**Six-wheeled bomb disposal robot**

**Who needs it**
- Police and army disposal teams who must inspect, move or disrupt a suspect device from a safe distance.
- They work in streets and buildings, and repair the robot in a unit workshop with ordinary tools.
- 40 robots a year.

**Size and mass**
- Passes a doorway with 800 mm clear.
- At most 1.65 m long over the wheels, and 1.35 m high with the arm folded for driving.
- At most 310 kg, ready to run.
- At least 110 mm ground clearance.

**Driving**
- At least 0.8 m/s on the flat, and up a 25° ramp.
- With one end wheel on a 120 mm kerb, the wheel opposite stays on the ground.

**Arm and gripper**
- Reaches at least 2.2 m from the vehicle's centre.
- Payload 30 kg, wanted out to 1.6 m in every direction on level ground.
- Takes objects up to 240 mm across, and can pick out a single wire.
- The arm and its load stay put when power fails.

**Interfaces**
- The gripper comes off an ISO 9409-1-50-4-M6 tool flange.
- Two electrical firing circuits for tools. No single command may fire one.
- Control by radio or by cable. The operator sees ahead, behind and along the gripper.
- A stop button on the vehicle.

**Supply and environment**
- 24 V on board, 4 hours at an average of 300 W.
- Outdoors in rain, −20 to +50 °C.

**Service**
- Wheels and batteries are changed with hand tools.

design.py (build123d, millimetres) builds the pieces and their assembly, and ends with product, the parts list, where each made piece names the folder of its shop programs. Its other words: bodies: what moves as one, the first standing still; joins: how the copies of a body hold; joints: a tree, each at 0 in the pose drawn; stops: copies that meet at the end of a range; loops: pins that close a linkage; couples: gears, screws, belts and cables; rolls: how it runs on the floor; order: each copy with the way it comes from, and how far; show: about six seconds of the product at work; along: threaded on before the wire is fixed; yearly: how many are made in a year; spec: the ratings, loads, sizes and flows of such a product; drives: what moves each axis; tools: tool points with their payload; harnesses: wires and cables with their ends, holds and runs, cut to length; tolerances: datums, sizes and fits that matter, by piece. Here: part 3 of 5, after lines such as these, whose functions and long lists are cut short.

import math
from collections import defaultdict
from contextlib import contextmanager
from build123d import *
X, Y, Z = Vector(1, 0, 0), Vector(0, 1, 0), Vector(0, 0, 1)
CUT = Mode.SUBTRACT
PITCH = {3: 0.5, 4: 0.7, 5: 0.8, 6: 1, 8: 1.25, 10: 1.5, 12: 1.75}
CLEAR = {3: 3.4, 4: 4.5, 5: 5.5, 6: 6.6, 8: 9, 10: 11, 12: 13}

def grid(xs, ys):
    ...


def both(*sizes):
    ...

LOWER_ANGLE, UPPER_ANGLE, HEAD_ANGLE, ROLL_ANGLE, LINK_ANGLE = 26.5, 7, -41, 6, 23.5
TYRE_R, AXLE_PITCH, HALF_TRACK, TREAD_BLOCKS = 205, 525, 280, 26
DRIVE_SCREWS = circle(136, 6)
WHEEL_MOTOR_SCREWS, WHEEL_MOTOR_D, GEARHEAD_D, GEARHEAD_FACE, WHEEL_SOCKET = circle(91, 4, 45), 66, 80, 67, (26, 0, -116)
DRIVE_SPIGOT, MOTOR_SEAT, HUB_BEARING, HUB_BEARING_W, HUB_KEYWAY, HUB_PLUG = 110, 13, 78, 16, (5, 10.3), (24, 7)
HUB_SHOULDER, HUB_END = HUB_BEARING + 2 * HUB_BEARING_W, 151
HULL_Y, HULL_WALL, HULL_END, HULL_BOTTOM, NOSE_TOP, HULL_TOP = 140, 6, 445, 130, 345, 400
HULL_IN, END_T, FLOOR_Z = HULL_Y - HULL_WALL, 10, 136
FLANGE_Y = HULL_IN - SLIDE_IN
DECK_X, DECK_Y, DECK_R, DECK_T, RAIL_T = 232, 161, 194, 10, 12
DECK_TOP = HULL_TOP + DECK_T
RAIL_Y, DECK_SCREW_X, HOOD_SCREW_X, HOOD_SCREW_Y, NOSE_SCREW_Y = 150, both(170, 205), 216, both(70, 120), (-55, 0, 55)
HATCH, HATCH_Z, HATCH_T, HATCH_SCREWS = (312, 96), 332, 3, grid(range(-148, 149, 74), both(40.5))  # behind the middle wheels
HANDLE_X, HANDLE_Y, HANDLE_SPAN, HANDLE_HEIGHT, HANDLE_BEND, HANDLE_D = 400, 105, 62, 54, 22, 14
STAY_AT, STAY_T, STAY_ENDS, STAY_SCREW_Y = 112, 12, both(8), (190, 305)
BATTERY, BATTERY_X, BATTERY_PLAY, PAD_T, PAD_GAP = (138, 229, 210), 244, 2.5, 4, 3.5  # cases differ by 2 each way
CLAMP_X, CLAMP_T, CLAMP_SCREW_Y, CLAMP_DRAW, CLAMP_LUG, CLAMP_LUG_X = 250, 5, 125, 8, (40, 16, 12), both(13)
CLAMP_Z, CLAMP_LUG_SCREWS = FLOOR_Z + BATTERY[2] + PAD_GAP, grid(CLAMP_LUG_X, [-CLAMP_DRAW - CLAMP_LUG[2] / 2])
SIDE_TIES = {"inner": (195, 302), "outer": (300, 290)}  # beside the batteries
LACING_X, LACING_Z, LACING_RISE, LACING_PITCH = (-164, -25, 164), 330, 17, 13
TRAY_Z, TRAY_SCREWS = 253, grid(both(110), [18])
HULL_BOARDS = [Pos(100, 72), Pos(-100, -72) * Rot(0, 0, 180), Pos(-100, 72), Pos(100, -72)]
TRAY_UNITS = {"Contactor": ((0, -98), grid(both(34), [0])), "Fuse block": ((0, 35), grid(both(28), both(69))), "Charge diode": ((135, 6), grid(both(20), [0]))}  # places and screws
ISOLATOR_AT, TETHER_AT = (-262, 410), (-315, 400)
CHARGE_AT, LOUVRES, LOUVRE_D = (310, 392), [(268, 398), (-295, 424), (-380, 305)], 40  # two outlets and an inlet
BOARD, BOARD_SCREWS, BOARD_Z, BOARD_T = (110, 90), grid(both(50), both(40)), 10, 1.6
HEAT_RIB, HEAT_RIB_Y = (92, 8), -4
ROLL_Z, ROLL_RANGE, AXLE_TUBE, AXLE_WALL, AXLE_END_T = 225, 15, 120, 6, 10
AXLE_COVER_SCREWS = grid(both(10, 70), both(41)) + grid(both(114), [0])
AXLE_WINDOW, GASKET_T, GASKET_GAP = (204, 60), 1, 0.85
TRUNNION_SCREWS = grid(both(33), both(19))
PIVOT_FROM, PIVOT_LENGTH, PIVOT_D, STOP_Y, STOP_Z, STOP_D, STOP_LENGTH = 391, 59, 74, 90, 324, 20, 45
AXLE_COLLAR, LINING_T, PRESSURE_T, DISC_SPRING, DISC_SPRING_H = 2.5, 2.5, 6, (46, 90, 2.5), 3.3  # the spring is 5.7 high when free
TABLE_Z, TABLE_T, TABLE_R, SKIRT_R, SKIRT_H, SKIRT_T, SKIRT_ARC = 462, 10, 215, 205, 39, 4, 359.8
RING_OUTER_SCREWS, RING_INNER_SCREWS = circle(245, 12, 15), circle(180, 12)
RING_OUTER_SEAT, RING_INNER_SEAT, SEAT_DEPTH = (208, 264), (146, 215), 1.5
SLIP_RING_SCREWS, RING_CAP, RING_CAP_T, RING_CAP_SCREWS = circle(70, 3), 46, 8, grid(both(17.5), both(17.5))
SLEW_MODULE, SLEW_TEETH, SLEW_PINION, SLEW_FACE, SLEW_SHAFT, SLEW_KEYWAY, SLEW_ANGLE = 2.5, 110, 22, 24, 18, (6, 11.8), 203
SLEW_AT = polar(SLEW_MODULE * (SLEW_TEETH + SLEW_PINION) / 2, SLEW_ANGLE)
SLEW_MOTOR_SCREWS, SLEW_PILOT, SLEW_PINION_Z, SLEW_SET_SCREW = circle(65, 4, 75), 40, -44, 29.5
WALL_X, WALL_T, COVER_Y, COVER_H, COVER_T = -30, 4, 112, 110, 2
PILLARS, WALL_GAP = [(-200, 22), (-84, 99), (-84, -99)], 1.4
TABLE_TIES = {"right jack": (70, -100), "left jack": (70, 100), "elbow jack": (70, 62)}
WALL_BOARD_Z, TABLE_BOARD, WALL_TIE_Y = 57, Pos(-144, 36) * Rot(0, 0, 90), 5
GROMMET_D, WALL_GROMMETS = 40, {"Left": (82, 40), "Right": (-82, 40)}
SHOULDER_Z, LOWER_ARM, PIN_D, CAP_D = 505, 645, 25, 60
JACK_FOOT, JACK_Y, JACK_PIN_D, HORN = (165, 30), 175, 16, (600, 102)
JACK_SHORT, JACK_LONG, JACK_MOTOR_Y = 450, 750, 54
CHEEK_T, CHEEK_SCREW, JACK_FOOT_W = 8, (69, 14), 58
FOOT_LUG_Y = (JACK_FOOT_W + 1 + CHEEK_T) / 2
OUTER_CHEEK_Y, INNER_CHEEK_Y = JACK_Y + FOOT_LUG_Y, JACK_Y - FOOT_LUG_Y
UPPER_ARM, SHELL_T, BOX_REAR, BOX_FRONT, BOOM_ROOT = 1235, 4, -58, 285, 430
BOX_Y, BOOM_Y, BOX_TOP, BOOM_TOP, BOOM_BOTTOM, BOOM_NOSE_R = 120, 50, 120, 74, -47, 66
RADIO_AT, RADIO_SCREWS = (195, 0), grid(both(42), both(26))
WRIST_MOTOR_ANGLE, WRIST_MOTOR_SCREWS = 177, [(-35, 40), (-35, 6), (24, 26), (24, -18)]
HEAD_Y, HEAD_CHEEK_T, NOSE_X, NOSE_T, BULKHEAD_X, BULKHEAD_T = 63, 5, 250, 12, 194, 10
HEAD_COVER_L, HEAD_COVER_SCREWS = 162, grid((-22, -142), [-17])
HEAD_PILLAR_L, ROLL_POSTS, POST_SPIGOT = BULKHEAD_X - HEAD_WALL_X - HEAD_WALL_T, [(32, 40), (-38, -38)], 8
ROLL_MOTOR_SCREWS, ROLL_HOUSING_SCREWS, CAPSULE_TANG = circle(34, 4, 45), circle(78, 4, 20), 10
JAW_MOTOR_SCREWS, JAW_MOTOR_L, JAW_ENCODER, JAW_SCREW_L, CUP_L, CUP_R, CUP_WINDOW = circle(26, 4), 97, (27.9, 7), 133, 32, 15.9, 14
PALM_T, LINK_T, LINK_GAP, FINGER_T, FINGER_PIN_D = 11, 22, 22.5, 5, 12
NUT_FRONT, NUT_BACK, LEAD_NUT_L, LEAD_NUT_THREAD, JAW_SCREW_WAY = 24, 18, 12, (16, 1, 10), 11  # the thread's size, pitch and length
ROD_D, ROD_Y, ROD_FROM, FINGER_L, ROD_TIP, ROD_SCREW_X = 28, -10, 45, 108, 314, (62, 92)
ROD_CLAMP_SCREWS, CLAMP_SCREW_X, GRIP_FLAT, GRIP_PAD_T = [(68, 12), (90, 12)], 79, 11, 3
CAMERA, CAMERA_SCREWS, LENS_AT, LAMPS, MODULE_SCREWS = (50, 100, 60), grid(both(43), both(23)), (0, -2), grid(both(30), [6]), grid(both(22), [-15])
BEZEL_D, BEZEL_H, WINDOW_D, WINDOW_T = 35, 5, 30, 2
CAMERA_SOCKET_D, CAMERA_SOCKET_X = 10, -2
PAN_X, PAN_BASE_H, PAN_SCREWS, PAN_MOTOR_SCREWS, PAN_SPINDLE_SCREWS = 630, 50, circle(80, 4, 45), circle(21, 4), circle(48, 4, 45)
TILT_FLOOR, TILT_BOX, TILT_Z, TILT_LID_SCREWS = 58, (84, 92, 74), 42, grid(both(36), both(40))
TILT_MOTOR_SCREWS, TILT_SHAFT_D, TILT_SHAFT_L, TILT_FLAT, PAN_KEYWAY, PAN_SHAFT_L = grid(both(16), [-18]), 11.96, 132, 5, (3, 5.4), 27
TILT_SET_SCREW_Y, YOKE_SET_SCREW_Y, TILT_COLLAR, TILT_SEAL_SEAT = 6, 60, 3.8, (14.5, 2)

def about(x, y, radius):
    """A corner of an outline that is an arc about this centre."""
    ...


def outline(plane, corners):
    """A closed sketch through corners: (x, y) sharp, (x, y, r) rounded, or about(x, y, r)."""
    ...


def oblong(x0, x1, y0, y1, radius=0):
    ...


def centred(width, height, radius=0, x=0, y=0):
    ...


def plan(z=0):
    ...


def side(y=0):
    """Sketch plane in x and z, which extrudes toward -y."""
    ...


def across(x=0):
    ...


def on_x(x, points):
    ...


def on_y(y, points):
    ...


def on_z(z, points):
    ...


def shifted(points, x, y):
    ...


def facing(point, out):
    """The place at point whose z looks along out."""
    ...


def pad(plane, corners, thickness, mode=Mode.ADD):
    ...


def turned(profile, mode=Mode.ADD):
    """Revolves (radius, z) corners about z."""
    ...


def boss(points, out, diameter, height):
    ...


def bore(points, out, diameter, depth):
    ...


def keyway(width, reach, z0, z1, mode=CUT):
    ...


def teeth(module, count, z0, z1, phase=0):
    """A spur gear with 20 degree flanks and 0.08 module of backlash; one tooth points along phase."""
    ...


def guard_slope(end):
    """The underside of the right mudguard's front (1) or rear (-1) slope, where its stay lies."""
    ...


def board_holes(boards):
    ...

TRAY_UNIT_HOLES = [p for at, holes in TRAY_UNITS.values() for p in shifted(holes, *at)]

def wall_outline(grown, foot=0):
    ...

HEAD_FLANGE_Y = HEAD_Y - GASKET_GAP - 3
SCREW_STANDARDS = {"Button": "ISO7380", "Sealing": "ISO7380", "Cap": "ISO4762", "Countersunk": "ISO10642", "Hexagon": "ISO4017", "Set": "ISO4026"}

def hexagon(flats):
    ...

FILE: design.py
def make_grommet(hole, ways, wall=SHELL_T):
    """Slit to each way, so that it goes round leads that have their plugs on; z = 0 lies on the wall."""
    r = hole / 2
    with BuildPart() as part:
        turned([(0, -3), (r + 3, -3), (r + 3, 0), (r + 0.3, 0), (r + 0.3, wall), (r + 1.5, wall), (r - 1, wall + 3), (0, wall + 3)])
        for x, y, diameter in ways:
            bore([(x, y, -3)], -Z, diameter, wall + 6)
    return part.part


def make_wall_seal():
    with BuildPart() as part:
        pad(across(), wall_outline(2, GASKET_T), WALL_T)
        pad(across(), wall_outline(0), WALL_T, CUT)
    return part.part


def make_louvre():
    """z = 0 lies on the hull's side."""
    r = LOUVRE_D / 2
    with BuildPart() as part:
        turned([(r - 2, -HULL_WALL - 3), (r - 0.5, -HULL_WALL - 3), (r + 0.5, -HULL_WALL), (r, -HULL_WALL), (r, 0), (r + 3, 0), (r + 2, 4), (r - 2, 4)])
        for y, length in ((-9, 33), (0, 37), (9, 33)):
            pad(across(-length / 2), [(y - 1.2, 3.5), (y - 0.2, 3.5), (y + 1.2, -2), (y + 0.2, -2)], length)
    return part.part


def make_hub_plug():
    r, depth = HUB_PLUG[0] / 2 + 0.08, HUB_PLUG[1]
    with BuildPart() as part:
        turned([(0, 0), (r, 0, 2), (r, depth), (r - 1, depth), (r - 1, 1, 1), (0, 1)])
    return part.part


def make_terminal_nut():
    with BuildPart() as part:
        pad(plan(), hexagon(10), 5.2)
        bore([(0, 0, 0)], -Z, 6, 5.2)
    return part.part


def make_locknut(size, outside, width):
    with BuildPart() as part:
        turned(oblong(size / 2, outside / 2, 0, width))
        with PolarLocations(outside / 2, 4):
            Box(5, 6, 2 * width, mode=CUT)
    return part.part


def make_panel_nut(size):
    with BuildPart() as part:
        pad(plan(), hexagon(size + 5), 4)
        bore([(0, 0, 0)], -Z, size, 4)
    return part.part


def make_dowel(diameter, length):
    r = diameter / 2
    with BuildPart() as part:
        turned([(0, 0), (r - 0.6, 0), (r, 0.6), (r, length - 0.6), (r - 0.6, length), (0, length)])
    return part.part


def make_tyre():
    outer = [(100.6, 53), (100.8, 58), (107, 64.9), (113, 65.5), (122, 76, 12), (152, 84, 70), (184, 77, 25), (196, 52, 40)]
    inner = [(190, 48, 30), (179, 71, 20), (152, 78, 60), (124, 69), (112, 53)]
    section = outer + [(198, 0, 300)] + [(c[0], -c[1], *c[2:]) for c in outer[::-1] + inner[::-1]] + inner
    step = 360 / TREAD_BLOCKS
    blocks = [([(194, 2), (TYRE_R, 3), (TYRE_R, 24), (194, 25)], 0, 0.42), ([(194, 15), (TYRE_R, 16), (TYRE_R, 24), (194, 25)], 0.42, 0.26),
              ([(193, 30), (204.5, 31), (202, 55), (191, 55)], 0.5, 0.46), ([(189, 60), (200.5, 62), (193, 77), (176, 82.5), (172, 77)], 0, 0.52)]
    knobs = [revolve(outline(Plane.XZ, [(r, hand * z) for r, z in block]), Axis.Z, arc * step).rotate(Axis.Z, (start + 0.25 * hand) * step)
             for block, start, arc in blocks for hand in (-1, 1)]
    with BuildPart() as part:
        turned(section)
        with PolarLocations(0, TREAD_BLOCKS):
            add(knobs)
    return part.part


def make_output_shaft(diameter, length, key, key_from, collar):
    """The turning part of a gearmotor, with its shoulder and key; z = 0 is the case's face."""
    r = diameter / 2 - 0.01
    with BuildPart() as part:
        turned([(0, 0), (r + 2, 0), (r + 2, collar), (r, collar), (r, length - 0.5), (r - 0.5, length), (0, length)])
        keyway(key, diameter / 2 + 0.4 * key, key_from, length - 2, Mode.ADD)
    return part.part


def make_wheel_gearmotor():
    """Its socket lies in a flat of the rear cap."""
    motor, gearhead, back = WHEEL_MOTOR_D / 2, GEARHEAD_D / 2, MOTOR_SEAT - 140
    with BuildPart() as part:
        turned([(0, back), (motor - 2, back), (motor, back + 2), (motor, MOTOR_SEAT - 6), (51, MOTOR_SEAT - 6), (51, MOTOR_SEAT), (gearhead, MOTOR_SEAT), (gearhead, GEARHEAD_FACE - 1),
                (gearhead - 1, GEARHEAD_FACE), (0, GEARHEAD_FACE)])
        pad(across(WHEEL_SOCKET[0]), centred(WHEEL_MOTOR_D, 22, 0, 0, WHEEL_SOCKET[2]), 10, CUT)
        bore(on_z(MOTOR_SEAT, WHEEL_MOTOR_SCREWS), Z, CLEAR[5], 6)
    return part.part


PLUS_POST, MINUS_POST, POST_H, TAB_T, MOUNT_H = (48, 88), (48, -88), BATTERY[2] + 4, 2, 4.5
CONTACTOR_STUDS, ISOLATOR_STUDS, DIODE_STUDS = on_z(48, grid([0], both(12))), on_z(-21, grid([0], both(11))), on_z(14, grid(both(7), [0]))
FUSE_STUD, BLOCK_STUDS, BLOCK_WAYS = (0, -26, 22), on_z(32, grid((0, 24), [-52])), on_z(32, grid(both(22), (-12, 36)))


def make_battery():
    """Its strap lies sunk in the lid; by it the battery is tipped outward and drawn up past the deck."""
    with BuildPart() as part:
        pad(plan(), centred(*BATTERY[:2], 6), BATTERY[2])
        pad(plan(BATTERY[2] - 14), centred(56, 130, 8), 14, CUT)
        pad(plan(BATTERY[2] - 4), centred(22, 130), 3)
        boss(on_z(0, (PLUS_POST, MINUS_POST)), Z, 16, POST_H)
        boss(on_z(POST_H, (PLUS_POST, MINUS_POST)), Z, 6, 10)
    return part.part


def make_battery_pad():
    with BuildPart() as part:
        pad(plan(-PAD_T), centred(40, 220), PAD_T)
    return part.part


def tray_foot(name, length, width):
    pad(plan(), centred(length, width, 6), 5)
    bore(on_z(5, TRAY_UNITS[name][1]), Z, CLEAR[5], 5)


def make_contactor():
    with BuildPart() as part:
        tray_foot("Contactor", 82, 46)
        boss([(0, 0, 0)], Z, 44, 48)
        boss(CONTACTOR_STUDS, Z, 6, 17)
    return part.part


def make_fuse_block():
    with BuildPart() as part:
        tray_foot("Fuse block", 76, 152)
        pad(plan(), centred(72, 124, 4), 32)
        boss(BLOCK_STUDS, Z, 6, 12)
    return part.part


def make_charge_diode():
    with BuildPart() as part:
        tray_foot("Charge diode", 52, 26)
        pad(plan(), centred(28, 24, 2), 14)
        boss(DIODE_STUDS, Z, 4, 7)
    return part.part


def make_main_fuse():
    """Its tab lies on the battery's plus post."""
    with BuildPart() as part:
        pad(plan(), oblong(-10, 10, -20, 10, 4), TAB_T)
        pad(plan(), oblong(-12, 12, -60, -13, 3), FUSE_STUD[2])
        boss([FUSE_STUD], Z, 6, 10)
        bore([(0, 0, 0)], -Z, 6.4, TAB_T)
    return part.part


def make_logic_fuse():
    """Its tab lies on the contactor's live stud."""
    with BuildPart() as part:
        pad(plan(), oblong(-7, 16, -7, 7, 3), TAB_T)
        pad(plan(), oblong(12, 36, -7, 7, 2), 20)
        bore([(0, 0, 0)], -Z, 6.4, TAB_T)
    return part.part


def make_thermal_pad():
    with BuildPart() as part:
        pad(plan(), centred(*HEAT_RIB, 3), 1)
    return part.part


def panel_part(size, behind, front):
    """A threaded barrel behind the panel's face at z = 0, and the profile in front of it."""
    turned([(0, -behind), (size / 2 - 1.5, -behind), (size / 2 - 1.5, -14), (size / 2, -14), (size / 2, 0), *front])


def make_isolator():
    """Goes in from behind the hull's side, whose face is z = 0."""
    back = ISOLATOR_STUDS[0][2]
    with BuildPart() as part:
        turned([(0, back), (23, back), (23, -HULL_WALL), (11, -HULL_WALL), (11, 10), (5, 10), (5, 0), (0, 0)])
        boss(ISOLATOR_STUDS, -Z, 6, 9)
    return part.part


def make_isolator_key():
    with BuildPart() as part:
        turned([(0, 1), (4.5, 1), (5.02, 1.5), (5.02, 10), (11, 10), (11, 14), (0, 14)])
        pad(plan(14), centred(44, 9, 4), 14)
    return part.part


def make_panel_socket():
    with BuildPart() as part:
        panel_part(16, 18, [(11, 0), (11, 4), (8, 4), (8, 16), (5, 16), (5, 8), (0, 8)])
    return part.part


def make_socket_cap():
    with BuildPart() as part:
        turned([(7.4, 4), (10.5, 4), (10.5, 19, 2), (0, 19), (0, 16), (7.4, 16)])
    return part.part


def make_stop_button():
    with BuildPart() as part:
        panel_part(22, 40, [(24, 0), (24, 5), (15, 5), (15, 10), (38, 10), (38, 29, 11), (0, 35)])
    return part.part


def make_key_switch():
    with BuildPart() as part:
        panel_part(22, 30, [(21, 0), (21, 5), (15, 9), (15, 20, 3), (0, 20)])
        pad(side(1.5), [(-5, 20), (5, 20), about(0, 36, 11)], 3)
    return part.part


def make_aerial():
    with BuildPart() as part:
        panel_part(16, 18, [(13, 0), (13, 8), (8, 12), (8, 34), (4, 44), (4, 84), (6, 86), (6, 102), (3, 104), (3, 138, 2), (0, 138)])
    return part.part


def make_tool_terminals():
    """10 nF is soldered across the posts and the cable's screen to the bush's tag; the back is then potted."""
    with BuildPart() as part:
        panel_part(16, 16, [(9, 0), (9, 5), (0, 5)])
        pad(plan(), centred(22, 46, 8), 5)
        boss(on_z(5, grid([0], both(12))), Z, 13, 15)
    return part.part


def make_breather():
    with BuildPart() as part:
        turned([(0, -7), (6, -7), (6, 5), (9, 5), (9, 18, 4), (0, 18)])
        pad(plan(), hexagon(17), 5)
    return part.part


def make_arming_socket():
    with BuildPart() as part:
        turned([(0, -10), (6, -10), (6, 0), (4, 0), (4, 12), (0, 12)])
        pad(plan(), hexagon(17), 4)
    return part.part


def make_arming_plug():
    """Bridges the socket's contacts; the technician keeps it while he loads a tool."""
    with BuildPart() as part:
        turned([(4, 4), (8, 4), (8, 20, 3), (0, 20), (0, 13), (4, 13)])
    return part.part

def make_gland():
    with BuildPart() as part:
        turned([(0, -8), (6, -8), (6, 5.5), (8.4, 5.5), (8.4, 16), (5.5, 22), (0, 22)])
        pad(plan(), hexagon(15), 3.5)
        bore([(0, 0, 22)], Z, 6, 30)
    return part.part


def make_ring_gland():
    with BuildPart() as part:
        turned([(0, -6), (10, -6), (10, 6), (11.5, 6), (11.5, 16), (8, 22), (0, 22)])
        pad(plan(), hexagon(24), 4)
        bore([(0, 0, 22)], Z, 11.2, 28)
    return part.part


def make_slewing_ring_outer():
    with BuildPart() as part:
        teeth(SLEW_MODULE, SLEW_TEETH, 1, 35, SLEW_ANGLE)
        boss([(0, 0, -SEAT_DEPTH)], Z, RING_OUTER_SEAT[1] - 0.1, 4)
        turned([(0, -SEAT_DEPTH), (107.5, -SEAT_DEPTH), (107.5, 15), (112.5, 20), (107.5, 25), (107.5, 35), (0, 35)], CUT)
        bore(on_z(-SEAT_DEPTH, RING_OUTER_SCREWS), -Z, 8, 19)
    return part.part


RING_TOP = TABLE_Z - TABLE_T + SEAT_DEPTH - DECK_TOP


def make_slewing_ring_inner():
    with BuildPart() as part:
        turned([(75, 7), (107.45, 7), (107.45, 15), (112.45, 20), (107.45, 25), (107.45, RING_TOP), (75, RING_TOP)])
        bore(on_z(RING_TOP, RING_INNER_SCREWS), Z, 8, 19)
    return part.part


def make_slip_ring():
    with BuildPart() as part:
        turned([(0, -30), (28, -30), (28, 0), (42, 0), (42, 5), (28, 5), (28, 36), (12.05, 36), (12.05, 30), (18.05, 30), (18.05, -25.05), (0, -25.05)])
        bore(on_z(5, SLIP_RING_SCREWS), Z, CLEAR[5], 5)
    return part.part


def make_slip_ring_rotor():
    with BuildPart() as part:
        turned([(0, -25), (18, -25), (18, 29.95), (12, 29.95), (12, 37), (0, 37)])
        pad(plan(37), centred(30, 30, 6), 11)
    return part.part


def make_slew_gearmotor():
    with BuildPart() as part:
        turned([(0, -8), (SLEW_PILOT / 2 - 0.02, -8), (SLEW_PILOT / 2 - 0.02, 0), (41, 0), (41, 106, 3), (0, 106)])
        bore(on_z(0, SLEW_MOTOR_SCREWS), -Z, 6, 13)
    return part.part


def make_pillar(length):
    with BuildPart() as part:
        pad(plan(), hexagon(10), length)
        boss([(0, 0, 0)], -Z, 5, 8)
        bore([(0, 0, length)], Z, 5, 14)
    return part.part


def make_jack():
    """Along x from its foot pin: lug, gear case, the motor beside the screw's housing, and the wiper cap."""
    with BuildPart() as part:
        pad(side(JACK_FOOT_W / 2), [about(0, 0, 20), (28, -20), (28, 20)], JACK_FOOT_W)
        pad(across(28), oblong(-25, JACK_MOTOR_Y + 27, -27, 27, 14), 44)
        pad(across(72), centred(50, 56, 9), 296)
        for y, z in grid(both(25), both(11)) + grid(both(9), both(28)):
            pad(across(76), centred(3, 3, 0, y, z), 288, CUT)
        pad(across(368), centred(53, 59, 9), 14)
        boss([(382, 0, 0)], X, 34, 13)
        boss(on_x(382, grid(both(18), both(21))), X, 8, 5)
        boss([(72, JACK_MOTOR_Y, 0)], X, 50, 140)
        for hand in (-1, 1):
            bore([(56, 0, hand * 27)], Z * hand, 12, 3)
        bore([(395, 0, 0)], X, 20.1, 352)
        bore([(0, JACK_FOOT_W / 2, 0)], Y, JACK_PIN_D + 0.02, JACK_FOOT_W)
    return part.part


def make_jack_rod():
    with BuildPart() as part:
        boss([(0, 0, 0)], -X, 20, 400)
        boss([(0, -16.5, 0)], Y, 30, 33)
        bore([(0, 16.5, 0)], Y, JACK_PIN_D + 0.02, 33)
    return part.part


def make_wrist_gearmotor():
    """y = 0 lies against the boom's right side; the motor drives the strain wave gear through a bevel stage."""
    with BuildPart() as part:
        pad(side(), [about(0, 0, 45), (36, 48, 8), (-45, 48)], -54)
        boss([(-30, 27, 0)], -X, 50, 190)
        bore(on_y(0, WRIST_MOTOR_SCREWS), -Y, 8, 15)
        bore([(0, 0, 0)], -Y, 8, 17)
    return part.part


def make_radio():
    with BuildPart() as part:
        pad(plan(-26), centred(100, 68, 5), 26)
        bore(on_z(0, RADIO_SCREWS), Z, 4, 10)
    return part.part


def round_gearmotor(diameter, length, pilot, screws, size):
    with BuildPart() as part:
        turned([(0, -length), (diameter / 2 - 1, -length), (diameter / 2, 1 - length), (diameter / 2, 0), (pilot / 2, 0), (pilot / 2, 3), (0, 3)])
        bore(on_z(0, screws), Z, size, 9)
    return part.part


def make_roll_gearmotor():
    """The motor and its brake lie folded back beside the gearhead."""
    with BuildPart() as part:
        add(round_gearmotor(42, 80, 21.96, ROLL_MOTOR_SCREWS, 4))
        pad(plan(-86), [about(0, 0, 21), about(-38, -4, 17)], 14)
        boss([(-38, -4, -98)], Z, 32, 92)
    return part.part


def make_jaw_gearmotor():
    with BuildPart() as part:
        add(round_gearmotor(32, JAW_MOTOR_L, 16, JAW_MOTOR_SCREWS, 3))
        boss([(0, 0, -JAW_MOTOR_L)], -Z, *JAW_ENCODER)
    return part.part


def make_pan_gearmotor():
    return round_gearmotor(28, 66, 14, PAN_MOTOR_SCREWS, 3)


def make_pan_output():
    with BuildPart() as part:
        add(make_output_shaft(8, PAN_SHAFT_L, 3, 9, 7))
        bore([(0, 0, PAN_SHAFT_L)], Z, 3, 8)
    return part.part


def make_jaw_screw():
    with BuildPart() as part:
        turned([(0, 0), (5, 0), (5, JAW_SCREW_L - 1), (4, JAW_SCREW_L), (0, JAW_SCREW_L)])
    return part.part


def make_lead_nut():
    """z = 0 lies on the jaw nut."""
    size, _, length = LEAD_NUT_THREAD
    with BuildPart() as part:
        pad(plan(), hexagon(19), LEAD_NUT_L)
        boss([(0, 0, 0)], -Z, size, length)
        bore([(0, 0, LEAD_NUT_L)], Z, 10, LEAD_NUT_L + length)
    return part.part


def make_grip_pad():
    with BuildPart() as part:
        pad(side(), oblong(ROD_FROM, FINGER_L, -LINK_GAP / 2 - FINGER_T, LINK_GAP / 2 + FINGER_T, 2), GRIP_PAD_T)
    return part.part


def make_capsule():
    """Rides on its rotor, and is only kept from turning."""
    with BuildPart() as part:
        turned([(0, -34), (10, -34), (11, -33), (11, -0.5), (5.1, -0.5), (5.1, -3), (7.05, -3), (7.05, -26.1), (0, -26.1)])
        pad(plan(-11), oblong(-CAPSULE_TANG / 2, CAPSULE_TANG / 2, 8, 15, 1), 10.5)
    return part.part


def make_capsule_rotor():
    with BuildPart() as part:
        turned([(0, -26.05), (7, -26.05), (7, -3.05), (5.02, -3.05), (5.02, 4.5), (4.5, 5), (0, 5)])
    return part.part


def make_tilt_gearmotor():
    """y = 0 lies against the housing's left wall; the motor stands beside the hollow output."""
    with BuildPart() as part:
        pad(side(), oblong(-21, 21, -28, 22, 5), 30)
        boss([(14, -30, -19)], -Y, 22, 42)
        bore([(0, 0, 0)], Y, 20.1, 30)
        bore(on_y(0, TILT_MOTOR_SCREWS), Y, 4, 8)
    return part.part


def make_tilt_output():
    """z = 0 is the set screw in its collar."""
    with BuildPart() as part:
        turned(oblong(6, 10, TILT_SET_SCREW_Y - 39.5, 4))
        bore([(0, 10, 0)], Y, 4, 6)
    return part.part


def camera_front():
    front = CAMERA[0] - 5
    pad(across(front - 22), centred(86, 46, 21), 22)
    boss(on_x(front, [LENS_AT]), X, 24, 7)
    bore(on_x(front + 7, [LENS_AT]), X, 17, 2)
    bore(on_x(front, MODULE_SCREWS), X, 3, 8)


def make_camera_module():
    with BuildPart() as part:
        camera_front()
        boss([(CAMERA_SOCKET_X, 0, 0)], X, CAMERA_SOCKET_D, 25 - CAMERA_SOCKET_X)  # sealed M8 socket
    return part.part


ZOOM_BACK = -20


def make_zoom_module():
    with BuildPart() as part:
        camera_front()
        pad(across(ZOOM_BACK), centred(42, 44, 3), 25 - ZOOM_BACK)
    return part.part


def make_tie_mount():
    with BuildPart() as part:
        pad(plan(), centred(19, 19, 2), 1.5)
        pad(plan(), centred(10, 8), MOUNT_H)
        pad(plan(1.5), centred(5, 8), 1.7, CUT)
    return part.part


def make_lamp_lens():
    with BuildPart() as part:
        turned([(0, 0), (10.95, 0), (10.95, 6), (7, 8.5, 8), (0, 9)])
    return part.part


def make_spot_lamp():
    with BuildPart() as part:
        turned([(0, -18), (7.95, -18), (7.95, 0), (10.5, 0), (10.5, 4), (6, 7, 6), (0, 7.5)])
    return part.part


# ---------------------------------------------------------------- parts list

TITANIUM, ALUMINIUM, SHEET, STRONG, STAINLESS, STEEL = ("titanium grade 2", "aluminium 6061-T6", "aluminium 5052-H32", "aluminium 7075-T6", "stainless steel 303", "alloy steel 42CrMo4")
BLACK, BRIGHT = "#222426 paint", "aluminium"
pieces = {}


def made(material, finish, *names, folder=None, **more):
    for name in names:
        pieces[name] = {"folder": folder or name.lower().replace(" ", "_"), "material": material, "finish": finish, **more}


def bought(name, what, finish="steel", material="steel", grams=None, **more):
    pieces[name] = {"bought": what, "finish": finish, "material": material, **({"grams": grams} if grams else {}), **more}


def unit(fixed, moving, what, grams, finish="black paint", threads=(), moving_threads=()):
    """A bought unit that moves, as its fixed and its moving part."""
    bought(fixed, what, finish, grams=grams[0], threads=list(threads))
    bought(moving, what, "stainless steel", grams=grams[1], threads=list(moving_threads))


def thread(points, out, size, depth, male=False, pitch=None):
    return [{"male": male, "d": size, "pitch": pitch or PITCH[size], "from": list(p), "to": list(Vector(p) - out * depth)} for p in points]


def stud(size, length, pitch):
    return thread([(0, 0, 0)], Z, size, length, True, pitch)


made(TITANIUM, BLACK, "Right hull side", "Left hull side", "Hull floor", "Hull end", "Pivot housing", "Stop post", "Deck rail", "Battery cradle", "Hull gusset", "Table", "Skirt", "Outer cheek",
     "Inner cheek", "Foot lug", "Turret wall", "Arm plate", "Right boom side", "Left boom side", "Boom floor", "Jack lug", "Lashing eye", "Wrist boss",
     "Right head cheek", "Left head cheek", "Boom top", "Box back", "Box wall", "Axle cover", "Hand cover")
made(ALUMINIUM, BLACK, "Drive flange", "Axle tube", "Axle end", "Deck", "Mudguard stay", "Right lower arm", "Left lower arm", "Right elbow cheek",
     "Left elbow cheek", "Nose plate", "Lamp pod", "Camera housing", "Camera shell", "Pan base", "Pan spindle", "Tilt housing", "Right yoke arm", "Left yoke arm", "Ring cap")
made(ALUMINIUM, BRIGHT, "Board base", "Boom web", "Cable rail", "Bulkhead", "Roll housing", "Motor cup", "Battery clamp", "Clamp lug")
made(ALUMINIUM, BRIGHT, "Rear camera housing", folder="camera_housing")
made(SHEET, BLACK, "Front hood", "Rear hood", "Hatch", "Mudguard", "Cover back", "Turret cover", "Lid", "Gear guard", "Guard wall", "Head top", "Head bottom", "Camera bracket", "Tilt lid",
     "Right vent side", "Left vent side", "Vent cover", "Guard ridge", "Head wall", "Sun hood")
made(SHEET, BRIGHT, "Tray", "Lacing bar", "Web shim")
made(SHEET, "white paint", "Rating plate")
made(SHEET, "polished aluminium", "Outer rim")
made(SHEET, BLACK, "Inner rim")
made(STRONG, BRIGHT, "Palm", "Drive link", "Guide link", "Jaw stop", "Rod clamp")
made(STEEL, "zinc steel", "Hub", "Trunnion", "Wrist shaft", "Roll spindle")
made(STEEL, "blackened steel", "Slew pinion", "Wrist wheel", "Wrist pinion", "Roll gear", "Roll pinion", "Finger rod")
made(STAINLESS, "stainless steel", "Pivot cap", "Tilt shaft", "Roll post", "Roll spacer")
made("structural steel S355", "zinc steel", "Pressure plate")
made("stainless steel 420", "stainless steel", "Shoulder pin", "Foot pin", "Eye pin", "Elbow shaft", "Finger pin")  # like the alloy steel, bought as quenched and tempered bar
made("stainless steel 304", "stainless steel", "Palm plate", "Finger plate", "Pin keeper")
made("stainless steel 304", BLACK, "Handle", "Handle foot")
made("phosphor bronze", "bronze", "Axle bush", "Shoulder bush", "Elbow bush", "Wrist bush", "Tilt bush", "Pinion cap", "Jaw nut")
made("rubber EPDM", "black rubber", "Axle gasket", "Hatch gasket", "Lid gasket", "Cover gasket", "Ring gasket", "Hand gasket", "Flange gasket", "Camera gasket", "Shell gasket", "Tilt gasket")
made("foam", "black rubber", "Head seal")
made("FR4", "green plastic", "Driver board", "Control board", "Arm board", "Auxiliary board", "Firing board")

bought("Tyre", "tyre 16 x 6.50-8, block tread, tubeless, 1 bar", "black rubber", "rubber NR", 4400)
bought("Valve", "snap-in tyre valve TR412", "black rubber", "rubber EPDM", 8)  # drawn solid, with its cap on
pieces["Rim seal"], pieces["Rim nut"] = {"bought": "ORING 150x4"}, {"bought": "ISO7040 M8"}
unit("Wheel gearmotor", "Wheel output", "brushless planetary gear motor 24 V 350 W 3000 rpm, 71:1, 63 N m, with spring brake and Hall sensors", (5300, 100))
unit("Slew gearmotor", "Slew output", "brushless cycloidal gear motor 24 V 110 W 1000 rpm, 85:1, 67 N m, with spring brake, Hall sensors and ten-turn output potentiometer", (3100, 100),
     threads=thread(on_z(0, SLEW_MOTOR_SCREWS), -Z, 6, 13))
unit("Jack", "Jack rod", "brushless ball screw linear actuator 24 V 270 W 3000 rpm, 20:1, 5 mm lead, 15 kN, 300 mm stroke, with spring brake, Hall sensors and stroke potentiometer",
     (4300, 900), BRIGHT)
unit("Wrist gearmotor", "Wrist output", "brushless right-angle strain wave gear motor, size 25, 24 V 150 W 3000 rpm, 500:1, 100 N m, with spring brake, Hall sensors and three-turn output potentiometer",
     (3300, 80), threads=thread(on_y(0, WRIST_MOTOR_SCREWS), -Y, 8, 15))
unit("Roll gearmotor", "Roll output", "planetary gear motor 24 V 45 W 3600 rpm, 180:1, 15 N m, with spring brake, encoder and suppressor", (950, 30),
     threads=thread(on_z(0, ROLL_MOTOR_SCREWS), Z, 4, 9))
unit("Jaw gearmotor", "Jaw screw", "planetary gear motor 24 V 60 W 8400 rpm, 111:1, with thrust bearing, lead screw Tr10 x 2, encoder and suppressor", (480, 75),
     threads=thread(on_z(0, JAW_MOTOR_SCREWS), Z, 3, 9), moving_threads=thread([(0, 0, JAW_SCREW_L)], Z, 10, 100, True, 2))
unit("Pan gearmotor", "Pan output", "planetary gear motor 24 V 6 W, 720:1, 3 N m, with encoder, three-turn output potentiometer and suppressor", (210, 12),
     threads=thread(on_z(0, PAN_MOTOR_SCREWS), Z, 3, 9), moving_threads=thread([(0, 0, PAN_SHAFT_L)], Z, 3, 8))
unit("Tilt gearmotor", "Tilt output", "worm gear motor 24 V 6 W, 900:1, 3 N m, hollow shaft, self-locking, with encoder, output potentiometer and suppressor", (280, 30),
     threads=thread(on_y(0, TILT_MOTOR_SCREWS), Y, 4, 8), moving_threads=thread([(0, 10, 0)], Y, 4, 4))
unit("Slewing ring outer", "Slewing ring inner", "four-point slewing ring bearing 150 x 280 x 45, spigoted, sealed and greased for life, 110 teeth module 2.5", (6000, 5200), "blackened steel",
     thread(on_z(-SEAT_DEPTH, RING_OUTER_SCREWS), -Z, 8, 19), thread(on_z(RING_TOP, RING_INNER_SCREWS), Z, 8, 19))
unit("Slip ring", "Slip ring rotor", "slip ring, 12 ways of 10 A", (380, 60), BRIGHT)
unit("Capsule", "Capsule rotor", "capsule slip ring, 2 ways of 5 A and 4 of 2 A, with socket", (25, 8))
unit("Hub bearing outer", "Hub bearing inner", "angular contact ball bearing 7206-2RS, 30 x 62 x 16, matched for pairs", (130, 70), "steel")
unit("Roll bearing outer", "Roll bearing inner", "ball bearing 6809-2RS, 45 x 58 x 7", (24, 16), "steel")
pieces["Pan bearing outer"], pieces["Pan bearing inner"] = ({"bought": "BEARING 6005 with two seals"} for _ in range(2))
bought("Hub seal", "shaft seal 40 x 62 x 7", "black rubber", "rubber NBR", 20)
bought("Roll seal", "shaft seal 50 x 65 x 8", "black rubber", "rubber NBR", 18)
bought("Bore circlip", "circlip DIN 472 62 x 2", "blackened steel", "spring steel", flexible=True)
bought("Hub locknut", "self-locking locknut KM6, M30 x 1.5", threads=thread([(0, 0, 0)], -Z, 30, 7, pitch=1.5))
bought("Hub plug", "cup plug DIN 443 24, set with sealant", "zinc steel")
bought("Lead nut", "lead screw nut Tr10 x 2, with mounting thread M16 x 1 and thread lock", "bronze", "phosphor bronze",
       threads=stud(LEAD_NUT_THREAD[0], LEAD_NUT_THREAD[2], LEAD_NUT_THREAD[1]) + thread([(0, 0, LEAD_NUT_L)], Z, 10, LEAD_NUT_L + LEAD_NUT_THREAD[2], pitch=2))
bought("Grip pad", "nitrile grip pad 63 x 32.5 x 3, 70 Shore A", "black rubber", "rubber NBR")
bought("Pinion bush", "wrapped plain bush 18 x 20 x 10", "bronze", "sintered bronze")
bought("Friction lining", "moulded clutch lining 74 x 50.5 x 2.5", "brown plastic", "phenolic laminate")
bought("Disc spring", "disc spring DIN 2093 C 90, 90 x 46 x 2.5, 5.7 high when free, 7.7 kN at 3.3", "blackened steel", "spring steel")
bought("Roll key", "parallel key DIN 6885 A 6 x 6 x 20")
bought("Camera window", "toughened glass window 30 x 2, bonded in silicone", "clear", "glass")
bought("Nose seal", "closed-cell foam strip 5 x 6, self-adhesive", "black rubber", "foam")
bought("Vent patch", "membrane vent 13 mm on a self-adhesive polyester backing", "white plastic", "PET")
bought("Notch grommet", "slit cable insert 16 x 18 x 6, one way", "black rubber", "rubber EPDM")
pieces["Tilt seal"] = {"bought": "ORING 12x1.5"}
bought("Locknut", "self-locking locknut KM9, M45 x 1.5", threads=thread([(0, 0, 0)], -Z, 45, 10, pitch=1.5))
bought("Stop sleeve", "rubber sleeve 19 x 25 x 35", "black rubber", "rubber EPDM")
bought("Battery pad", "ribbed rubber strip 220 x 40 x 4, self-adhesive", "black rubber", "rubber EPDM")
bought("Battery", "sealed lead battery 12 V 55 Ah, with lifting strap", "dark grey plastic", "ABS", 17500, threads=thread(on_z(POST_H + 10, [PLUS_POST]), Z, 6, 10, True))
bought("Contactor", "sealed contactor 150 A, coil 24 V 3 W", "black plastic", "PA6-GF30", 220, threads=thread([Vector(CONTACTOR_STUDS[0]) + Z * 17], Z, 6, 17, True))
bought("Main fuse", "battery terminal fuse 125 A, with a 15 A blade fuse beside it, in an insulated holder", "black plastic", "PA6-GF30", 90)
bought("Logic fuse", "blade fuse 5 A in a stud-mount holder", "black plastic", "PA6-GF30", 15)
bought("Fuse block", "MIDI fuse block with negative bus, 3 x 40 A and 1 x 30 A", "black plastic", "PA6-GF30", 380)
bought("Charge diode", "Schottky blocking diode module 60 V 40 A, insulated base", "black plastic", "PA6-GF30", 40)
pieces["Terminal nut"] = {"bought": "ISO4032 M6", "finish": "brass", "material": "brass"}
bought("Louvre", "snap-in louvre for a 40 hole, with water-repellent gauze, 8 cm2 open", "black plastic", "PA6")
bought("Socket cap", "sealing cap for an M12 socket", "black rubber", "rubber EPDM")
bought("Wall seal", "closed-cell foam strip 4 x 2, self-adhesive", "black rubber", "foam")
bought("Thermal pad", "thermal pad 92 x 8 x 1, self-adhesive", "grey rubber", "silicone")
bought("Isolator", "battery isolator switch 24 V 150 A", "stainless steel", "stainless steel 304", 160, threads=thread([(0, 0, 10)], Z, 22, 14, True, 1))
bought("Isolator key", "push-on handle of the isolator, splined", "stainless steel", "stainless steel 304", 45)
bought("Tether socket", "panel socket M12, 6 ways", "stainless steel", "stainless steel 304", 25, threads=stud(16, 14, 1.5))
bought("Charge socket", "panel socket M12 power, 16 A", "stainless steel", "stainless steel 304", 30, threads=stud(16, 14, 1.5))
bought("Stop button", "emergency stop button, latching, 76 mm palm head, two break contacts, 24 V 6 A", "#b3202c plastic", "PC", 120, threads=stud(22, 14, 1))
bought("Key switch", "key switch 24 V 6 A", "stainless steel", "stainless steel 304", 90, threads=stud(22, 14, 1))
bought("Arming socket", "sealed panel socket M8, 3 ways, for an M12 x 1 hole", "stainless steel", "stainless steel 304", 12, threads=stud(12, 10, 1) + thread([(0, 0, 12)], Z, 8, 8, True, 1))
bought("Arming plug", "sealed shorting plug M8", "stainless steel", "stainless steel 304", 15, threads=thread([(0, 0, 4)], -Z, 8, 9, pitch=1))
bought("Aerial", "whip antenna 2.4 GHz, bulkhead mount, SMA", "black plastic", "TPU", 60, threads=stud(16, 14, 1.5))
bought("Tool terminals", "twin binding post, insulated, 15 A", "#5a1c1c plastic", "PA6", 30, threads=stud(16, 14, 1.5))
bought("Breather", "breather vent M12 x 1", "stainless steel", "stainless steel 304", 15, threads=stud(12, 7, 1))
bought("Blanking plug", "domed blanking plug M12 x 1.5", "stainless steel", "stainless steel 304", 15, threads=stud(12, 7, 1.5))
bought("Ring gland", "cable gland M20 x 1.5, with a twelve-hole insert", "nickel", "brass", 35, threads=stud(20, 6, 1.5))  # drawn with one bore
for size, fine in ((16, 1.5), (22, 1)):
    bought(f"Panel nut M{size}", f"panel nut M{size} x {fine}", "stainless steel", "stainless steel 304", threads=thread([(0, 0, 0)], -Z, size, 4, pitch=fine))
for name, length in (("Pillar", COVER_H), ("Head pillar", HEAD_PILLAR_L)):
    bought(name, f"hexagon spacer M5 x {length}, male and female", "stainless steel", "stainless steel 303", threads=stud(5, 8, 0.8) + thread([(0, 0, length)], Z, 5, 14))
bought("Radio", "radio modem with video transmitter, 12 V 5 W, outside antenna", BRIGHT, ALUMINIUM, 260, threads=thread(on_z(0, RADIO_SCREWS), Z, 4, 10))
for name, what, grams in (("Camera module", "colour camera module", 110), ("Zoom module", "10x zoom colour camera module", 190)):
    bought(name, f"{what} with two LEDs and serial control, 12 V 3 W", "black plastic", "PC", grams, threads=thread(on_x(CAMERA[0] - 5, MODULE_SCREWS), X, 3, 8))
bought("Board spacer", "round spacer 3.4 x 7 x 10", BRIGHT, ALUMINIUM)
bought("Tie mount", "cable tie mount 19 x 19, bonded", "black plastic", "PA6")
bought("Inlet grommet", "split grommet for a 32 hole, one way", "black rubber", "rubber EPDM")
bought("Outlet grommet", "split grommet for a 50 hole, seven ways", "black rubber", "rubber EPDM")
for name, ways in (("Left wall grommet", "three ways"), ("Right wall grommet", "two ways"), ("Head grommet", "two ways")):
    bought(name, f"split grommet for a {GROMMET_D} hole, {ways}", "black rubber", "rubber EPDM")
bought("Lamp lens", "frosted lens 22 mm", "white plastic", "acrylic")
bought("Spot lamp", "LED spot lamp 12 V 1 W", "chrome", ALUMINIUM, 12)
pieces["Gland"] = {"bought": "GLAND M12", "finish": "nickel"}
pieces["Jack clip"], pieces["Finger clip"] = {"bought": "DIN6799 12"}, {"bought": "DIN6799 9"}
bought("Wrist pin", "coiled spring pin ISO 8748 10 x 60", "blackened steel", "spring steel")  # drawn solid and as it sits; it is 10.5 across when free


# ---------------------------------------------------------------- places and order of assembly

places, bodies, joins, joints, drives, couples, loops, stops, benches = defaultdict(list), defaultdict(list), [], [], [], [], [], [], [[]]


class Frame:
    """A place on one moving body. What is put in it is also entered in the order of assembly."""

    def __init__(self, body, place=Location()):
        self.body, self.place = body, place

    def at(self, place=Location(), body=None):
        return Frame(body or self.body, self.place * place)

    def point(self, *p):
        return [round(v, 3) for v in (self.place * Pos(*p)).position]

    def way(self, v):
        return [round(c, 6) for c in ((self.place * Pos(v)).position - self.place.position).normalized()]

    def put(self, name, place=Location(), way=Z, travel=150, join=None, along_with=False):
        places[name].append(self.place * place)
        copy = f"{name}-{len(places[name])}"
        bodies[self.body].append(copy)
        if along_with:
            benches[-1][-1]["put"].append(copy)
        else:
            benches[-1].append({"put": [copy], "from": self.way(way), "travel": travel})
        if join:
            joins.extend([copy, other, join[0]] for other in join[1:])
        return copy

    def insert(self, name, point, out, travel=80, way=None, **more):
        """A round part, along its own axis."""
        return self.put(name, facing(point, out), out if way is None else way, travel, **more)

    def screws(self, kind, size, length, points, out, travel=0, by_plastic=False):
        name = f"{kind} screw M{size}x{length}"
        lock = "nylon patch" if by_plastic or size <= 3 else "thread lock"  # thread lock cracks plastics, which the smallest screws touch
        seal = " and an O-ring under the head" if kind == "Sealing" else ""
        pieces[name] = {"bought": f"{SCREW_STANDARDS[kind]} M{size}x{length} with {lock}{seal}", "finish": "stainless steel"}
        return self.several(name, points, out, travel or length + 5)

    def by_way_of(self, *moves):
        """Gives the last step a way in of several moves, from its place outward."""
        benches[-1][-1] = {"put": benches[-1][-1]["put"], "path": [[round(c * move.length, 3) for c in self.way(move)] for move in moves]}

    def several(self, name, points, out, travel=25, **more):
        return [self.insert(name, p, out, travel, along_with=k > 0, **more) for k, p in enumerate(points)]

    def clinch(self, size, points, out, sheet):
        pieces[f"Clinch nut M{size}"] = {"bought": f"CLINCH M{size}"}
        self.several(f"Clinch nut M{size}", points, out, 10, join=("press", sheet))

    def dowels(self, diameter, length, points, out, into):  # those in the head's cheeks are tapped for a puller, but drawn solid
        """points: where their inner ends lie."""
        pieces[f"Dowel {diameter}x{length}"] = {"bought": f"ISO2338 {diameter}x{length}"}
        return self.several(f"Dowel {diameter}x{length}", points, out, length + 5, join=("press", into))

    def panel(self, name, size, point, out, thickness):
        """A switch or socket through a panel, and its nut behind."""
        copy = self.insert(name, point, out)
        self.insert(f"Panel nut M{size}", Vector(point) - out * thickness, -out, 40)
        return copy

    def mount(self, name, point, out, along, bundle=9, **more):
        """A tie mount on a wall, and the hold that it gives a bundle."""
        copy = self.put("Tie mount", Plane(point, x_dir=along, z_dir=out).location, **{"way": out, "travel": 200, **more})
        ties[name] = {"tie": copy, "at": self.point(*(Vector(point) + out * (MOUNT_H + bundle / 2 + 0.3))), "along": self.way(along)}

    @contextmanager
    def group(self, name, way=Z, travel=300):
        benches.append([])
        yield
        steps = benches.pop()
        benches[-1] += [{"group": name, "steps": steps}, {"put": ["@" + name], "from": self.way(way), "travel": travel}]

    def joint(self, name, on, axis, span=None, kind="hinge", **more):
        joints.append({"name": name, "type": kind, "on": on.body, "moves": self.body, "at": self.point(0, 0, 0), "axis": self.way(axis), **({"range": span} if span else {}), **more})


def drive(joint, by, rated, peak, speed, brake=True):
    drives.append({"joint": joint, "by": by, "rated": rated, "peak": peak, "speed": speed, "brake": brake})


def meshed(direction, wheel_angle, wheel_teeth, pinion_teeth):
    """The turn of a pinion that lies in direction from its wheel."""
    return Rot(0, 0, direction + 180 + (180 + (direction - wheel_angle) * wheel_teeth) / pinion_teeth)


hull = Frame("hull")
tray = hull.at(Pos(0, 0, TRAY_Z))
contactor, fuse_block, diode = (tray.at(Pos(*at)) for at, _ in TRAY_UNITS.values())
deck = hull.at(Pos(0, 0, DECK_TOP))
hull_ends = {"front": hull, "rear": hull.at(Rot(0, 0, 180))}
axles = {name: end.at(Pos(AXLE_PITCH, 0, ROLL_Z), f"{name} axle") for name, end in hull_ends.items()}
batteries = {name: end.at(Pos(BATTERY_X, 0, FLOOR_Z + POST_H)) for name, end in hull_ends.items()}
turret = Frame("turret", Pos(0, 0, TABLE_Z))
shoulder = Frame("turret", Pos(0, 0, SHOULDER_Z))
lower = shoulder.at(Rot(0, 0, 180) * Rot(0, -LOWER_ANGLE, 0), "lower arm")
upper = Frame("upper arm", Pos(lower.point(LOWER_ARM, 0, 0)) * Rot(0, -UPPER_ANGLE, 0))
lid = upper.at(Pos(0, 0, BOX_TOP + GASKET_GAP))
head = Frame("head", Pos(upper.point(UPPER_ARM, 0, 0)) * Rot(0, -HEAD_ANGLE, 0))
gripper = head.at(Rot(-ROLL_ANGLE, 0, 0), "gripper")
pan = upper.at(Pos(PAN_X, 0, BOOM_TOP), "pan")
tilt = pan.at(Pos(0, 0, TILT_FLOOR + TILT_Z) * Rot(0, UPPER_ANGLE, 0), "tilt")
wheels, cameras, jacks, ties = {}, {}, {}, {}


def fit_wheel_drive(name, frame, z, hand):
    fixed = frame.at(facing((0, hand * HULL_Y, z), Y * hand))
    wheel, case = fixed.at(body=name), fixed.at(Rot(0, 0, 180 if frame is hull else -90 * hand))
    with fixed.group(f"{name} drive", Z, 160):
        flange = fixed.put("Drive flange")
        inner = []
        for k in range(2):
            seat = Pos(0, 0, HUB_BEARING + k * HUB_BEARING_W)
            fixed.put("Hub bearing outer", seat, join=("press", flange))
            inner.append(wheel.put("Hub bearing inner", seat, along_with=True))
        fixed.put("Bore circlip", Pos(0, 0, HUB_SHOULDER), join=("snap", flange))
        fixed.put("Hub seal", Pos(0, 0, HUB_SHOULDER + 2.5), join=("press", flange))
        hub = wheel.put("Hub", join=("press", *inner))
        wheel.put("Hub locknut", Pos(0, 0, HUB_BEARING - 7), -Z)
        wheel.put("Hub plug", Pos(0, 0, HUB_END - HUB_PLUG[1]), join=("press", hub))
        motor = case.put("Wheel gearmotor", way=-Z, travel=170), wheel.put("Wheel output", Pos(0, 0, GEARHEAD_FACE), along_with=True)
        fixed.screws("Cap", 5, 16, on_z(MOTOR_SEAT - 6, WHEEL_MOTOR_SCREWS), -Z)
    fixed.screws("Cap", 6, 16 if frame is hull else 20, on_z(10, DRIVE_SCREWS), Z, 170)
    wheel.joint(name, frame, Z * fixed.way(Z)[1])
    drive(name, motor, 63, 120, 252)
    wheels[name] = case, wheel, motor[0]


def clinch_flanges(frame, y, holes, sheet):
    for hand in (-1, 1):
        frame.clinch(5, on_y(hand * y, holes), Y * -hand, sheet)


def fit_head_cover(name, frame):
    sheet = frame.put(name)
    clinch_flanges(frame, HEAD_FLANGE_Y, HEAD_COVER_SCREWS, sheet)
    for hand in (-1, 1):
        frame.put("Flange gasket", Pos(0, hand * (HEAD_Y - GASKET_GAP + GASKET_T / 2), 0), Y * hand, join=("glue", sheet))
    return sheet


def fit_board(name, frame):
    if name == "Driver board":
        base = frame.put("Board base", travel=170)
        frame.put("Thermal pad", Pos(0, HEAT_RIB_Y, BOARD_Z - 1), travel=170, join=("glue", base))
    else:
        for k, (x, y) in enumerate(BOARD_SCREWS):
            frame.put("Board spacer", Pos(x, y), travel=170, along_with=k > 0)
    frame.put(name, Pos(0, 0, BOARD_Z), travel=170)
    frame.screws("Cap", 3, 16, on_z(BOARD_Z + BOARD_T, BOARD_SCREWS), Z, 170)


def fit_fuse(name, post):
    post.put(name, travel=25)
    post.put("Terminal nut", Pos(0, 0, TAB_T), travel=25)


def fit_camera(name, seat, housing="Camera housing", module="Camera module", gasket="Camera gasket"):
    frame = seat.at(Pos(GASKET_GAP, 0, 0))
    with frame.group(f"{name} camera", X, 60):
        case = frame.put(housing)
        cameras[name] = frame, frame.put(module, way=-X)
        frame.screws("Sealing", 3, 10, on_x(CAMERA[0], MODULE_SCREWS), X)
        frame.several("Lamp lens", on_x(CAMERA[0] - 5, LAMPS), X, 80, join=("glue", case))
        frame.insert("Camera window", (CAMERA[0] + BEZEL_H - WINDOW_T - 0.3, *LENS_AT), X, join=("glue", case))
        frame.put(gasket, Pos(-GASKET_T, 0, 0), -X, join=("glue", case))


def fit_pin(frame, name, point, out, grip, clip="Jack clip", travel=90):
    """A headed pin from the side out, and its clip."""
    seat = frame.at(facing(point, -out))
    pin = seat.put(name, way=-Z, travel=travel)
    seat.put(clip, Pos(0, 0, grip + 0.1) * Rot(0, 0, 180), X, 20, join=("snap", pin))


# Hull weldment (TIG)
floor = hull.put("Hull floor")
for x in both(BATTERY_X):
    hull.put("Battery cradle", Pos(x, 0, FLOOR_Z), join=("weld", floor))
hull_sides = [hull.put("Right hull side", Pos(0, -HULL_IN, 0), -Y, join=("weld", floor)), hull.put("Left hull side", Pos(0, HULL_Y, 0), Y, join=("weld", floor))]
for hand, plate in zip((-1, 1), hull_sides):
    hull.put("Deck rail", Pos(0, hand * RAIL_Y, HULL_TOP), Y * hand, join=("weld", plate))
pivots, posts = [], []
for end in hull_ends.values():
    plate = end.put("Hull end", Pos(HULL_END, 0, 0), X, join=("weld", floor, *hull_sides))
    pivots.append(end.insert("Pivot housing", (PIVOT_FROM, 0, ROLL_Z), X, join=("weld", plate)))
    posts.append(end.several("Stop post", on_x(HULL_END, grid(both(STOP_Y), [STOP_Z])), X, join=("weld", plate)))
    for hand, turn in ((-1, 180), (1, 0)):
        end.put("Hull gusset", Pos(HANDLE_X, hand * HANDLE_Y, NOSE_TOP - END_T / 2) * Rot(turn, 0, 0), join=("weld", plate, hull_sides[end.way(Y * hand)[1] > 0]))

# End axles and wheel drives. A disc spring clamps each pivot between two linings with 7.7 kN: it slips at 120 to 190 N m, which is more than the 95 N m that the axle's own weight
# can add against tipping, and less than the 250 N m with which a kerb lifts one wheel
for (name, end), housing, pair in zip(hull_ends.items(), pivots, posts):
    axle, half = axles[name], AXLE_TUBE / 2
    end.insert("Axle bush", (PIVOT_FROM + PIVOT_LENGTH, 0, ROLL_Z), X, join=("press", housing))
    inner_bush = end.insert("Axle bush", (PIVOT_FROM, 0, ROLL_Z), -X, join=("press", housing))
    buffers = [end.insert("Stop sleeve", (HULL_END + 10, y, STOP_Z), X, join=("press", post)) for y, post in zip(both(STOP_Y), pair)]
    with axle.group(f"{name} axle", X, 120):
        tube = axle.put("Axle tube")
        for turn in (0, 180):
            axle.at(Rot(0, 0, turn)).insert("Axle end", (0, -HULL_Y, TYRE_R - ROLL_Z), -Y, join=("weld", tube))
        trunnion = axle.insert("Trunnion", (-half, 0, 0), -X)
        axle.screws("Button", 8, 14, on_x(AXLE_WALL - half, TRUNNION_SCREWS), X)
        axle.insert("Friction lining", (-half - 10, 0, 0), -X, 100, join=("glue", trunnion))
    damper = axle.at(facing((PIVOT_FROM - AXLE_COLLAR - LINING_T - AXLE_PITCH, 0, 0), -X))
    with damper.group(f"{name} pressure plate", Z, 30):
        plate = damper.put("Pressure plate")
        lining = damper.put("Friction lining", Pos(0, 0, -LINING_T), -Z, join=("glue", plate))
    damper.put("Disc spring", Pos(0, 0, PRESSURE_T), travel=30)
    damper.put("Locknut", Pos(0, 0, PRESSURE_T + DISC_SPRING_H), travel=30)
    axle.joint(f"{name} axle roll", hull, X, [-ROLL_RANGE, ROLL_RANGE], holds_by=[lining, inner_bush])
    stops += [{"joint": f"{name} axle roll", "at": at, "between": [tube, buffer]} for at, buffer in zip(both(ROLL_RANGE), buffers)]
    for hand in (-1, 1):
        fit_wheel_drive(f"{name} {'left' if axle.way(Y * hand)[1] > 0 else 'right'} wheel", axle, TYRE_R - ROLL_Z, hand)
fit_wheel_drive("middle right wheel", hull, TYRE_R, -1)
fit_wheel_drive("middle left wheel", hull, TYRE_R, 1)

# Inside the hull
for end in hull_ends.values():
    for slope in (end.at(guard_slope(-1)), end.at(guard_slope(1))):
        slope.put("Mudguard stay", way=-Y)
        slope.screws("Button", 6, 16, on_y(-HULL_IN, grid(STAY_ENDS, [-STAY_T / 2])), Y)
with tray.group("tray"):
    sheet = tray.put("Tray")
    tray.clinch(3, [p - Z * 3 for p in board_holes(HULL_BOARDS)], -Z, sheet)
    tray.clinch(5, on_z(-3, TRAY_UNIT_HOLES), -Z, sheet)
    clinch_flanges(tray, FLANGE_Y - 3, TRAY_SCREWS, sheet)
    for name, place in zip(["Driver board"] * 3 + ["Control board"], HULL_BOARDS):
        fit_board(name, tray.at(place))
    for name, (at, holes) in TRAY_UNITS.items():
        tray.put(name, Pos(*at))
        tray.screws("Button", 5, 10, on_z(5, shifted(holes, *at)), Z)
    fit_fuse("Logic fuse", contactor.at(Pos(CONTACTOR_STUDS[0])))
for hand in (-1, 1):
    tray.screws("Button", 5, 12, on_y(hand * HULL_Y, TRAY_SCREWS), Y * hand)
for name, end in hull_ends.items():
    for hand in (-1, 1):
        for tie, (x, z) in SIDE_TIES.items():
            end.mount(f"{name} {tie} {hand}", (x, hand * HULL_IN, z), Y * -hand, X, 8.4, way=Z, join=("glue", hull_sides[end.way(Y * hand)[1] > 0]))
WHEELS_WIRED = f"Tie mount-{len(ties)}"
for name, end in hull_ends.items():
    clamp = end.at(Pos(CLAMP_X, 0, CLAMP_Z))
    for lug in (clamp, clamp.at(Rot(0, 0, 180))):
        lug.put("Clamp lug")
        lug.screws("Button", 5, 16, on_y(HULL_Y, CLAMP_LUG_SCREWS), Y)
    end.put("Battery", Pos(BATTERY_X, 0, FLOOR_Z), travel=330)
    with clamp.group(f"{name} battery clamp"):
        bar = clamp.put("Battery clamp")
        clamp.put("Battery pad", way=-Z, join=("glue", bar))
    clamp.by_way_of(X * 8, Z * 200)
    clamp.screws("Button", 6, 25, on_z(CLAMP_T, grid([0], both(CLAMP_SCREW_Y))), Z, by_plastic=True)
    fit_fuse("Main fuse", batteries[name].at(Pos(*PLUS_POST)))
    clamp.mount(f"{name} camera", (0, 0, CLAMP_T), Z, X, 3.8, join=("glue", bar))
for n, x in enumerate(LACING_X, 1):
    bar = hull.at(Pos(x, 0, LACING_Z))
    with bar.group(f"lacing bar {n}"):
        clinch_flanges(bar, FLANGE_Y - 3, [(0, 0)], bar.put("Lacing bar"))
    for hand in (-1, 1):
        hull.screws("Button", 5, 12, [(x, hand * HULL_Y, LACING_Z)], Y * hand)

hull.several("Louvre", on_y(HULL_Y, LOUVRES), Y, join=("snap", hull_sides[1]))
charge_socket = hull.panel("Charge socket", 16, (CHARGE_AT[0], HULL_Y, CHARGE_AT[1]), Y, HULL_WALL)
hull.insert("Socket cap", (CHARGE_AT[0], HULL_Y, CHARGE_AT[1]), Y, join=("press", charge_socket))
isolator = hull.at(facing((ISOLATOR_AT[0], -HULL_Y, ISOLATOR_AT[1]), -Y))
switch = isolator.put("Isolator", way=-Z, travel=25)
isolator.put("Panel nut M22", travel=25)
isolator.put("Isolator key", travel=25, join=("press", switch))
hull.panel("Tether socket", 16, (TETHER_AT[0], -HULL_Y, TETHER_AT[1]), -Y, HULL_WALL)

# Deck, hatches, axle covers and mudguards
with deck.group("deck"):
    deck.put("Deck", Pos(0, 0, -DECK_T))
    ring_gear = deck.put("Slewing ring outer")
    deck.at(body="turret").put("Slewing ring inner", along_with=True)
    deck.screws("Cap", 8, 25, on_z(-DECK_T, RING_OUTER_SCREWS), -Z)
    deck.put("Slip ring")
    deck.at(body="turret").put("Slip ring rotor", along_with=True)
    deck.screws("Button", 5, 12, on_z(5, SLIP_RING_SCREWS), Z)
deck.screws("Button", 8, 20, on_z(0, grid(DECK_SCREW_X, both(RAIL_Y))), Z)
for hand in (-1, 1):
    hatch, out = hull.at(Pos(0, hand * HULL_Y, HATCH_Z)), Y * hand
    hatch.put("Hatch gasket", Pos(out * GASKET_T / 2), out, 250)
    hatch.put("Hatch", Pos(out * (GASKET_GAP + HATCH_T / 2)), out, 250)
    hatch.screws("Button", 5, 10, on_y(hand * (GASKET_GAP + HATCH_T), HATCH_SCREWS), out)
for name in axles:
    axles[name].insert("Axle gasket", (AXLE_TUBE / 2, 0, 0), X)
    axles[name].insert("Axle cover", (AXLE_TUBE / 2 + GASKET_GAP, 0, 0), X)
    axles[name].screws("Button", 5, 12, on_x(AXLE_TUBE / 2 + GASKET_GAP + 4, AXLE_COVER_SCREWS), X)
for end in hull_ends.values():
    end.put("Mudguard", way=-Y, travel=250)
    for slope in (end.at(guard_slope(-1)), end.at(guard_slope(1))):
        slope.screws("Button", 5, 12, [(0, -y, 3) for y in STAY_SCREW_Y], Z)

# Turret (TIG welded), with its drive and driver boards
slew = turret.at(Pos(*SLEW_AT) * meshed(SLEW_ANGLE, SLEW_ANGLE, SLEW_TEETH, SLEW_PINION), "slew pinion")
wall_board = turret.at(Plane((WALL_X, 0, WALL_BOARD_Z), x_dir=-Y, z_dir=-X).location)
with turret.group("turret"):
    table = turret.put("Table")
    turret.put("Skirt", Pos(0, 0, -TABLE_T - SKIRT_H), -Z, join=("weld", table))
    wall = turret.put("Turret wall", Pos(WALL_X, 0, 0), join=("weld", table))
    for name, offset in (("Foot lug", FOOT_LUG_Y), ("Inner cheek", INNER_CHEEK_Y), ("Outer cheek", OUTER_CHEEK_Y)):
        for y in both(offset):
            shoulder.put(name, Pos(0, y, 0), join=("weld", table))
    for hand in (-1, 1):
        shoulder.screws("Button", 6, 8, on_y(hand * (OUTER_CHEEK_Y + CHEEK_T / 2), [CHEEK_SCREW]), Y * hand)
    fit_board("Driver board", wall_board)
    fit_board("Driver board", turret.at(TABLE_BOARD))
    for name, at in TABLE_TIES.items():
        turret.mount(name, (*at, 0), Z, X, way=X + Z, join=("glue", table))
    turret.mount("wall", (WALL_X + WALL_T, WALL_TIE_Y, SHOULDER_Z - TABLE_Z), X, Y, join=("glue", wall))
    motor = turret.put("Slew gearmotor", Pos(*SLEW_AT)), slew.put("Slew output", Pos(0, 0, -8) * Rot(180, 0, 0), along_with=True)
    turret.screws("Cap", 6, 20, on_z(-TABLE_T, shifted(SLEW_MOTOR_SCREWS, *SLEW_AT)), -Z)
    gear = slew.put("Slew pinion", Pos(0, 0, SLEW_PINION_Z), -Z)
    slew.screws("Set", 5, 6, [(17.4, 0, SLEW_PINION_Z + SLEW_SET_SCREW)], X)
    slew.by_way_of(X * 30, Z * -50)
turret.screws("Cap", 8, 25, on_z(0, RING_INNER_SCREWS), Z, 140)
turret.put("Ring gasket")
turret.put("Ring cap", Pos(0, 0, GASKET_GAP), X + Z)
turret.put("Ring gland", Pos(0, 0, GASKET_GAP + RING_CAP_T))
turret.screws("Cap", 4, 16, on_z(GASKET_GAP + RING_CAP_T, RING_CAP_SCREWS), Z)
for name, at in WALL_GROMMETS.items():
    turret.insert(f"{name} wall grommet", (WALL_X, *at), X, 20, -X, join=("snap", wall))
turret.put("Cover gasket", join=("glue", table))
turret.put("Wall seal", Pos(WALL_X, 0, 0), join=("glue", wall))
for x, y in PILLARS:
    turret.put("Pillar", Pos(x, y))
turret.joint("turret", hull, Z, [-220, 220])
slew.joint("slew pinion", turret, Z)
couples.append({"follows": "slew pinion", "drive": "turret", "ratio": SLEW_TEETH / SLEW_PINION, "between": [gear, ring_gear]})
drive("turret", motor, 300, 450, 14)
